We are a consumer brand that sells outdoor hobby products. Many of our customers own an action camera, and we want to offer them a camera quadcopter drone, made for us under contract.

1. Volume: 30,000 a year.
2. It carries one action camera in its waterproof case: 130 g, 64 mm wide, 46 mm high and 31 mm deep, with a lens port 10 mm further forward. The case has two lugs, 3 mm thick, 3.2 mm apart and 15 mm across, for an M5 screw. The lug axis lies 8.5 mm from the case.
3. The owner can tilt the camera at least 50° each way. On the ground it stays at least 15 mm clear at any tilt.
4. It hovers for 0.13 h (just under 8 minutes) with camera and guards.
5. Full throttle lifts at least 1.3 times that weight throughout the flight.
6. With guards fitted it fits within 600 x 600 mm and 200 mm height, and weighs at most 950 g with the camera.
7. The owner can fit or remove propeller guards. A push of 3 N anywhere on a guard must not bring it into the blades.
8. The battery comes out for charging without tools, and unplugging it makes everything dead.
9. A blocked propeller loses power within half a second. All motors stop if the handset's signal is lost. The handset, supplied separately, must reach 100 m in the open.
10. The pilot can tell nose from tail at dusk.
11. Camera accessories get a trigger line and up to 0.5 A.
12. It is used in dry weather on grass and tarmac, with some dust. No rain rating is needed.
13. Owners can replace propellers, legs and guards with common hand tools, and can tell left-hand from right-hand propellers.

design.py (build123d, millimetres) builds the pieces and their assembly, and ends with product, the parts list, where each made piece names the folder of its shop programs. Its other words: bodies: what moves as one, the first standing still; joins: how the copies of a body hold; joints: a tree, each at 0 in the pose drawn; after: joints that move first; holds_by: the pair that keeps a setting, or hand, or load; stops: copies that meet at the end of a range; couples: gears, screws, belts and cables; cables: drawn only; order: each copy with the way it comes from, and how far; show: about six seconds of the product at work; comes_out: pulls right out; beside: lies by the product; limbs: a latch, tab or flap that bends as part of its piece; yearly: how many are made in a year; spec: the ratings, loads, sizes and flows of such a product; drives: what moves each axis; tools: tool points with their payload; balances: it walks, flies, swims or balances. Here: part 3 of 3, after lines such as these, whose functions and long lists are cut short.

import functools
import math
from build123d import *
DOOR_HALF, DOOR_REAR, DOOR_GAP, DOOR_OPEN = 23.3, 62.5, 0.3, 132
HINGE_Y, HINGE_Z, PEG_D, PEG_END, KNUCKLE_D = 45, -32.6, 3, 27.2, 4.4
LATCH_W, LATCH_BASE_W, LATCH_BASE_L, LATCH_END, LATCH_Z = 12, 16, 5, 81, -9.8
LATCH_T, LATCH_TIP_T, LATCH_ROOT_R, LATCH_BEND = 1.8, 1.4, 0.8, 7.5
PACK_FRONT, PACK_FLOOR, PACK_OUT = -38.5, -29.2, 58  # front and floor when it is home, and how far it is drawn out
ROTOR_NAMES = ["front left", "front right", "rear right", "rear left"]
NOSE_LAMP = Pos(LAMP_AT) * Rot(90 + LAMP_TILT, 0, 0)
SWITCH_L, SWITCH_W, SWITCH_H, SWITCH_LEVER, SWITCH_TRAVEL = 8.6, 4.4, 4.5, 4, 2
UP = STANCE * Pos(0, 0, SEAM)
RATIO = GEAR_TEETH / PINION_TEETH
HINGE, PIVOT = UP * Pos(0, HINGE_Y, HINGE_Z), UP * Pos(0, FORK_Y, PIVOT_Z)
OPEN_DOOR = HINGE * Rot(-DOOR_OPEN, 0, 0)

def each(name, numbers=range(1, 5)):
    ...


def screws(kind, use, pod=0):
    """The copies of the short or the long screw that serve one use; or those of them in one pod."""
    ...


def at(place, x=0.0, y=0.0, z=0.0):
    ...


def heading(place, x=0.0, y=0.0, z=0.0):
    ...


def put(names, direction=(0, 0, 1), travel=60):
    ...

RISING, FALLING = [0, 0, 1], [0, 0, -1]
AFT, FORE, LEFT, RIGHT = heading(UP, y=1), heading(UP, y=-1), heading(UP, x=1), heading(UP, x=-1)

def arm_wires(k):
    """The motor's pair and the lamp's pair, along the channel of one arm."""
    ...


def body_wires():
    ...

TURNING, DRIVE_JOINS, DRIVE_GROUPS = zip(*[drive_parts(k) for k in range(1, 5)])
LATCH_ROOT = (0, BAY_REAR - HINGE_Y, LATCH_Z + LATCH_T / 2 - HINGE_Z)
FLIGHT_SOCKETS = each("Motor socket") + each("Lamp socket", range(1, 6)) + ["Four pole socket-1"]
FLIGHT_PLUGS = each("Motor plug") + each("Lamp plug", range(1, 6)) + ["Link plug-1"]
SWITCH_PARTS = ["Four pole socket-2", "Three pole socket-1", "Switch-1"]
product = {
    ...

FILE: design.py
    "limbs": [{"name": "latch", "of": "Battery door-1", "box": [[-LATCH_W, LATCH_ROOT[1], LATCH_ROOT[2] - 2], [LATCH_W, LATCH_END - HINGE_Y + 1, LATCH_ROOT[2] + 4]],
               "at": at(OPEN_DOOR, *LATCH_ROOT), "axis": RIGHT, "range": [0, LATCH_BEND]}],
    "stops": [{"joint": "battery", "at": -PACK_OUT, "between": ["Battery-1", "Battery pad-2"]},
              {"joint": "door", "at": DOOR_OPEN, "between": ["Battery door-1", "Board tray-1"]}],
    "couples": [{"follows": f"{name} motor", "drive": f"{name} rotor", "ratio": -RATIO, "between": [f"Pinion-{k}", f"Main gear-{k}"]}
                for k, name in enumerate(ROTOR_NAMES, 1)],
    # At the rotor: 30 mN m and 4300 rpm in hover with guards and camera, where a motor takes 4.2 A and loses 5.5 W to its fan's air.
    # At full throttle, with 0.03 ohm in the pack and 0.04 in each arm: 48 mN m and 5450 rpm, which lifts 1.6 times that weight (1.45 at 7 V)
    "drives": [{"joint": f"{name} rotor", "by": [f"Motor-{k}", f"Motor shaft-{k}"], "rated": 0.03, "peak": 0.048, "speed": 32700}
               for k, name in enumerate(ROTOR_NAMES, 1)],
    "tools": [{"on": "Camera fork-1", "at": at(PIVOT), "payload_kg": 0.13}],
    "balances": True,  # it flies
    "beside": each("Guard"),
    # Rails: VBAT, 7.4 V from the protected pack by the 16 AWG pair, 12 A in hover and 26 A at full throttle; VSW, 7.4 V behind F1 and Q6, 0.15 A;
    # AUX, 7.4 V behind the self-resetting F6 and Q7, 0.75 A, for the accessory sockets alone;
    # 3.3 V from U1, 60 mA, for controller U2, inertial sensor U3, receiver U4 and barometer U5, all on the flight board.
    # Motors: 6.3 A each at full throttle, switched by Q1 to Q4, from J2 to J5 by a 22 AWG pair in each arm. A blocked one would take 30 A:
    # U2 reads the shunts R21 to R24, holds each motor to 8 A and stops it after 0.3 s there. F2 to F5, 10 A, are for a failed switch or diode.
    # Lamps: 20 mA each at most, switched by Q5, from J6 to J9 by a 28 AWG pair in each arm, and from J10 to the nose.
    # Switch and accessory sockets: four wires from J11. The switch only turns Q6 and Q7 on; with it off the gates are pulled low and the motors stop.
    "cables": [*sum((arm_wires(k) for k in range(4)), []), *body_wires()],
    "order": [
        *sum(DRIVE_GROUPS, []),
        {"group": "switch unit", "steps": [{"put": ["Switch board-1"]}, put(SWITCH_PARTS[:2], FALLING, 15), put(["Switch-1", "Switch lever-1"], FALLING, 15)]},
        {"group": "controller", "steps": [{"put": ["Flight board-1"]}, put([*FLIGHT_SOCKETS, "Aerial-1"], RISING, 15), put(each("Grommet"), RISING, 15)]},
        # The power lead, soldered to the board, is pushed into the tray's collars here, and hangs into the bay as the tray goes in
        {"group": "tray", "steps": [{"put": ["Board tray-1"]}, put("Battery pad-1", FALLING, 15), put("@controller"), put(each("Step screw"))]},
        *[{"group": f"leg {k}", "steps": [{"put": [f"Leg-{k}"]}, put(f"Foot pad-{k}", FALLING, 15)]} for k in range(1, 5)],
        {"group": "pack", "steps": [{"put": ["Battery-1", "Battery plug-1", "Balance plug-1"]}, put("Power plug-1", FORE, 70)]},
        {"put": ["Lower shell-1"]},
        put("Nose lamp-1", heading(UP * NOSE_LAMP, z=-1), 30), put(each("Arm lens")), put(each("Lamp board")), put(screws("Short", "lamp")),
        put("@switch unit"), put(screws("Short", "switch")), put("Battery pad-2"),
        {"put": ["Battery door-1"], "path": [heading(UP, 0, y, z) for y, z in ((0, 2.4), (1.2, 1.8), (3.8, 3.8), (0, 35), (-1, 1.1), (-6, 3.7), (0, 40))]},
        put("@tray"), put(screws("Short", "tray")),
        *[step for k in range(1, 5) for step in (put(f"@drive {k}"), put(f"Pod bottom-{k}", FALLING, 25), put(screws("Long", "pod", k), FALLING, 25))],
        put(FLIGHT_PLUGS, RISING, 20), put("Upper shell-1"), put(screws("Long", "shell") + screws("Short", "shell"), FALLING, 40),
        *[step for k in range(1, 5) for step in (put(f"Pod top-{k}"), put(screws("Long", "cover", k), FALLING, 40))],
        *[put(f"@leg {k}", FALLING, 20) for k in range(1, 5)], put(screws("Long", "leg"), FALLING, 25),
        put("Camera fork-1", FALLING, 20), put(screws("Short", "fork"), FALLING, 25),
        *[put([parts[n] for parts in TURNING], RISING, 30) for n in range(2, 7)],
        put("@pack", AFT, 70), put("Camera nut-1", RIGHT, 12), put("Camera-1", FALLING, 30), put("Camera screw-1", LEFT, 24),
        *[put(name, RISING, 40) for name in each("Guard")],
    ],
    "show": [{"move": {"battery": -PACK_OUT}, "seconds": 0.8}, {"move": {"latch": LATCH_BEND}, "seconds": 0.1}, {"move": {"door": DOOR_OPEN}, "seconds": 0.7},
             {"move": {"latch": 0, "switch": SWITCH_TRAVEL}, "seconds": 0.2}, {"light": True, "seconds": 0.2},
             {"move": {**{f"{name} rotor": 1440 for name in ROTOR_NAMES}, "camera tilt": 30}, "seconds": 2.2, "steady": True},
             {"move": {**{f"{name} rotor": 2880 for name in ROTOR_NAMES}, "camera tilt": 0}, "seconds": 1.8, "steady": True}],
    "spec": {"grams": 730, "volts": 7.4, "watts": 90, "run_hours": 0.13,
             "loads": [{"on": f"Rotor shaft-{k}", "newtons": 3, "way": [0, 0, 1]} for k in range(1, 5)]},
}
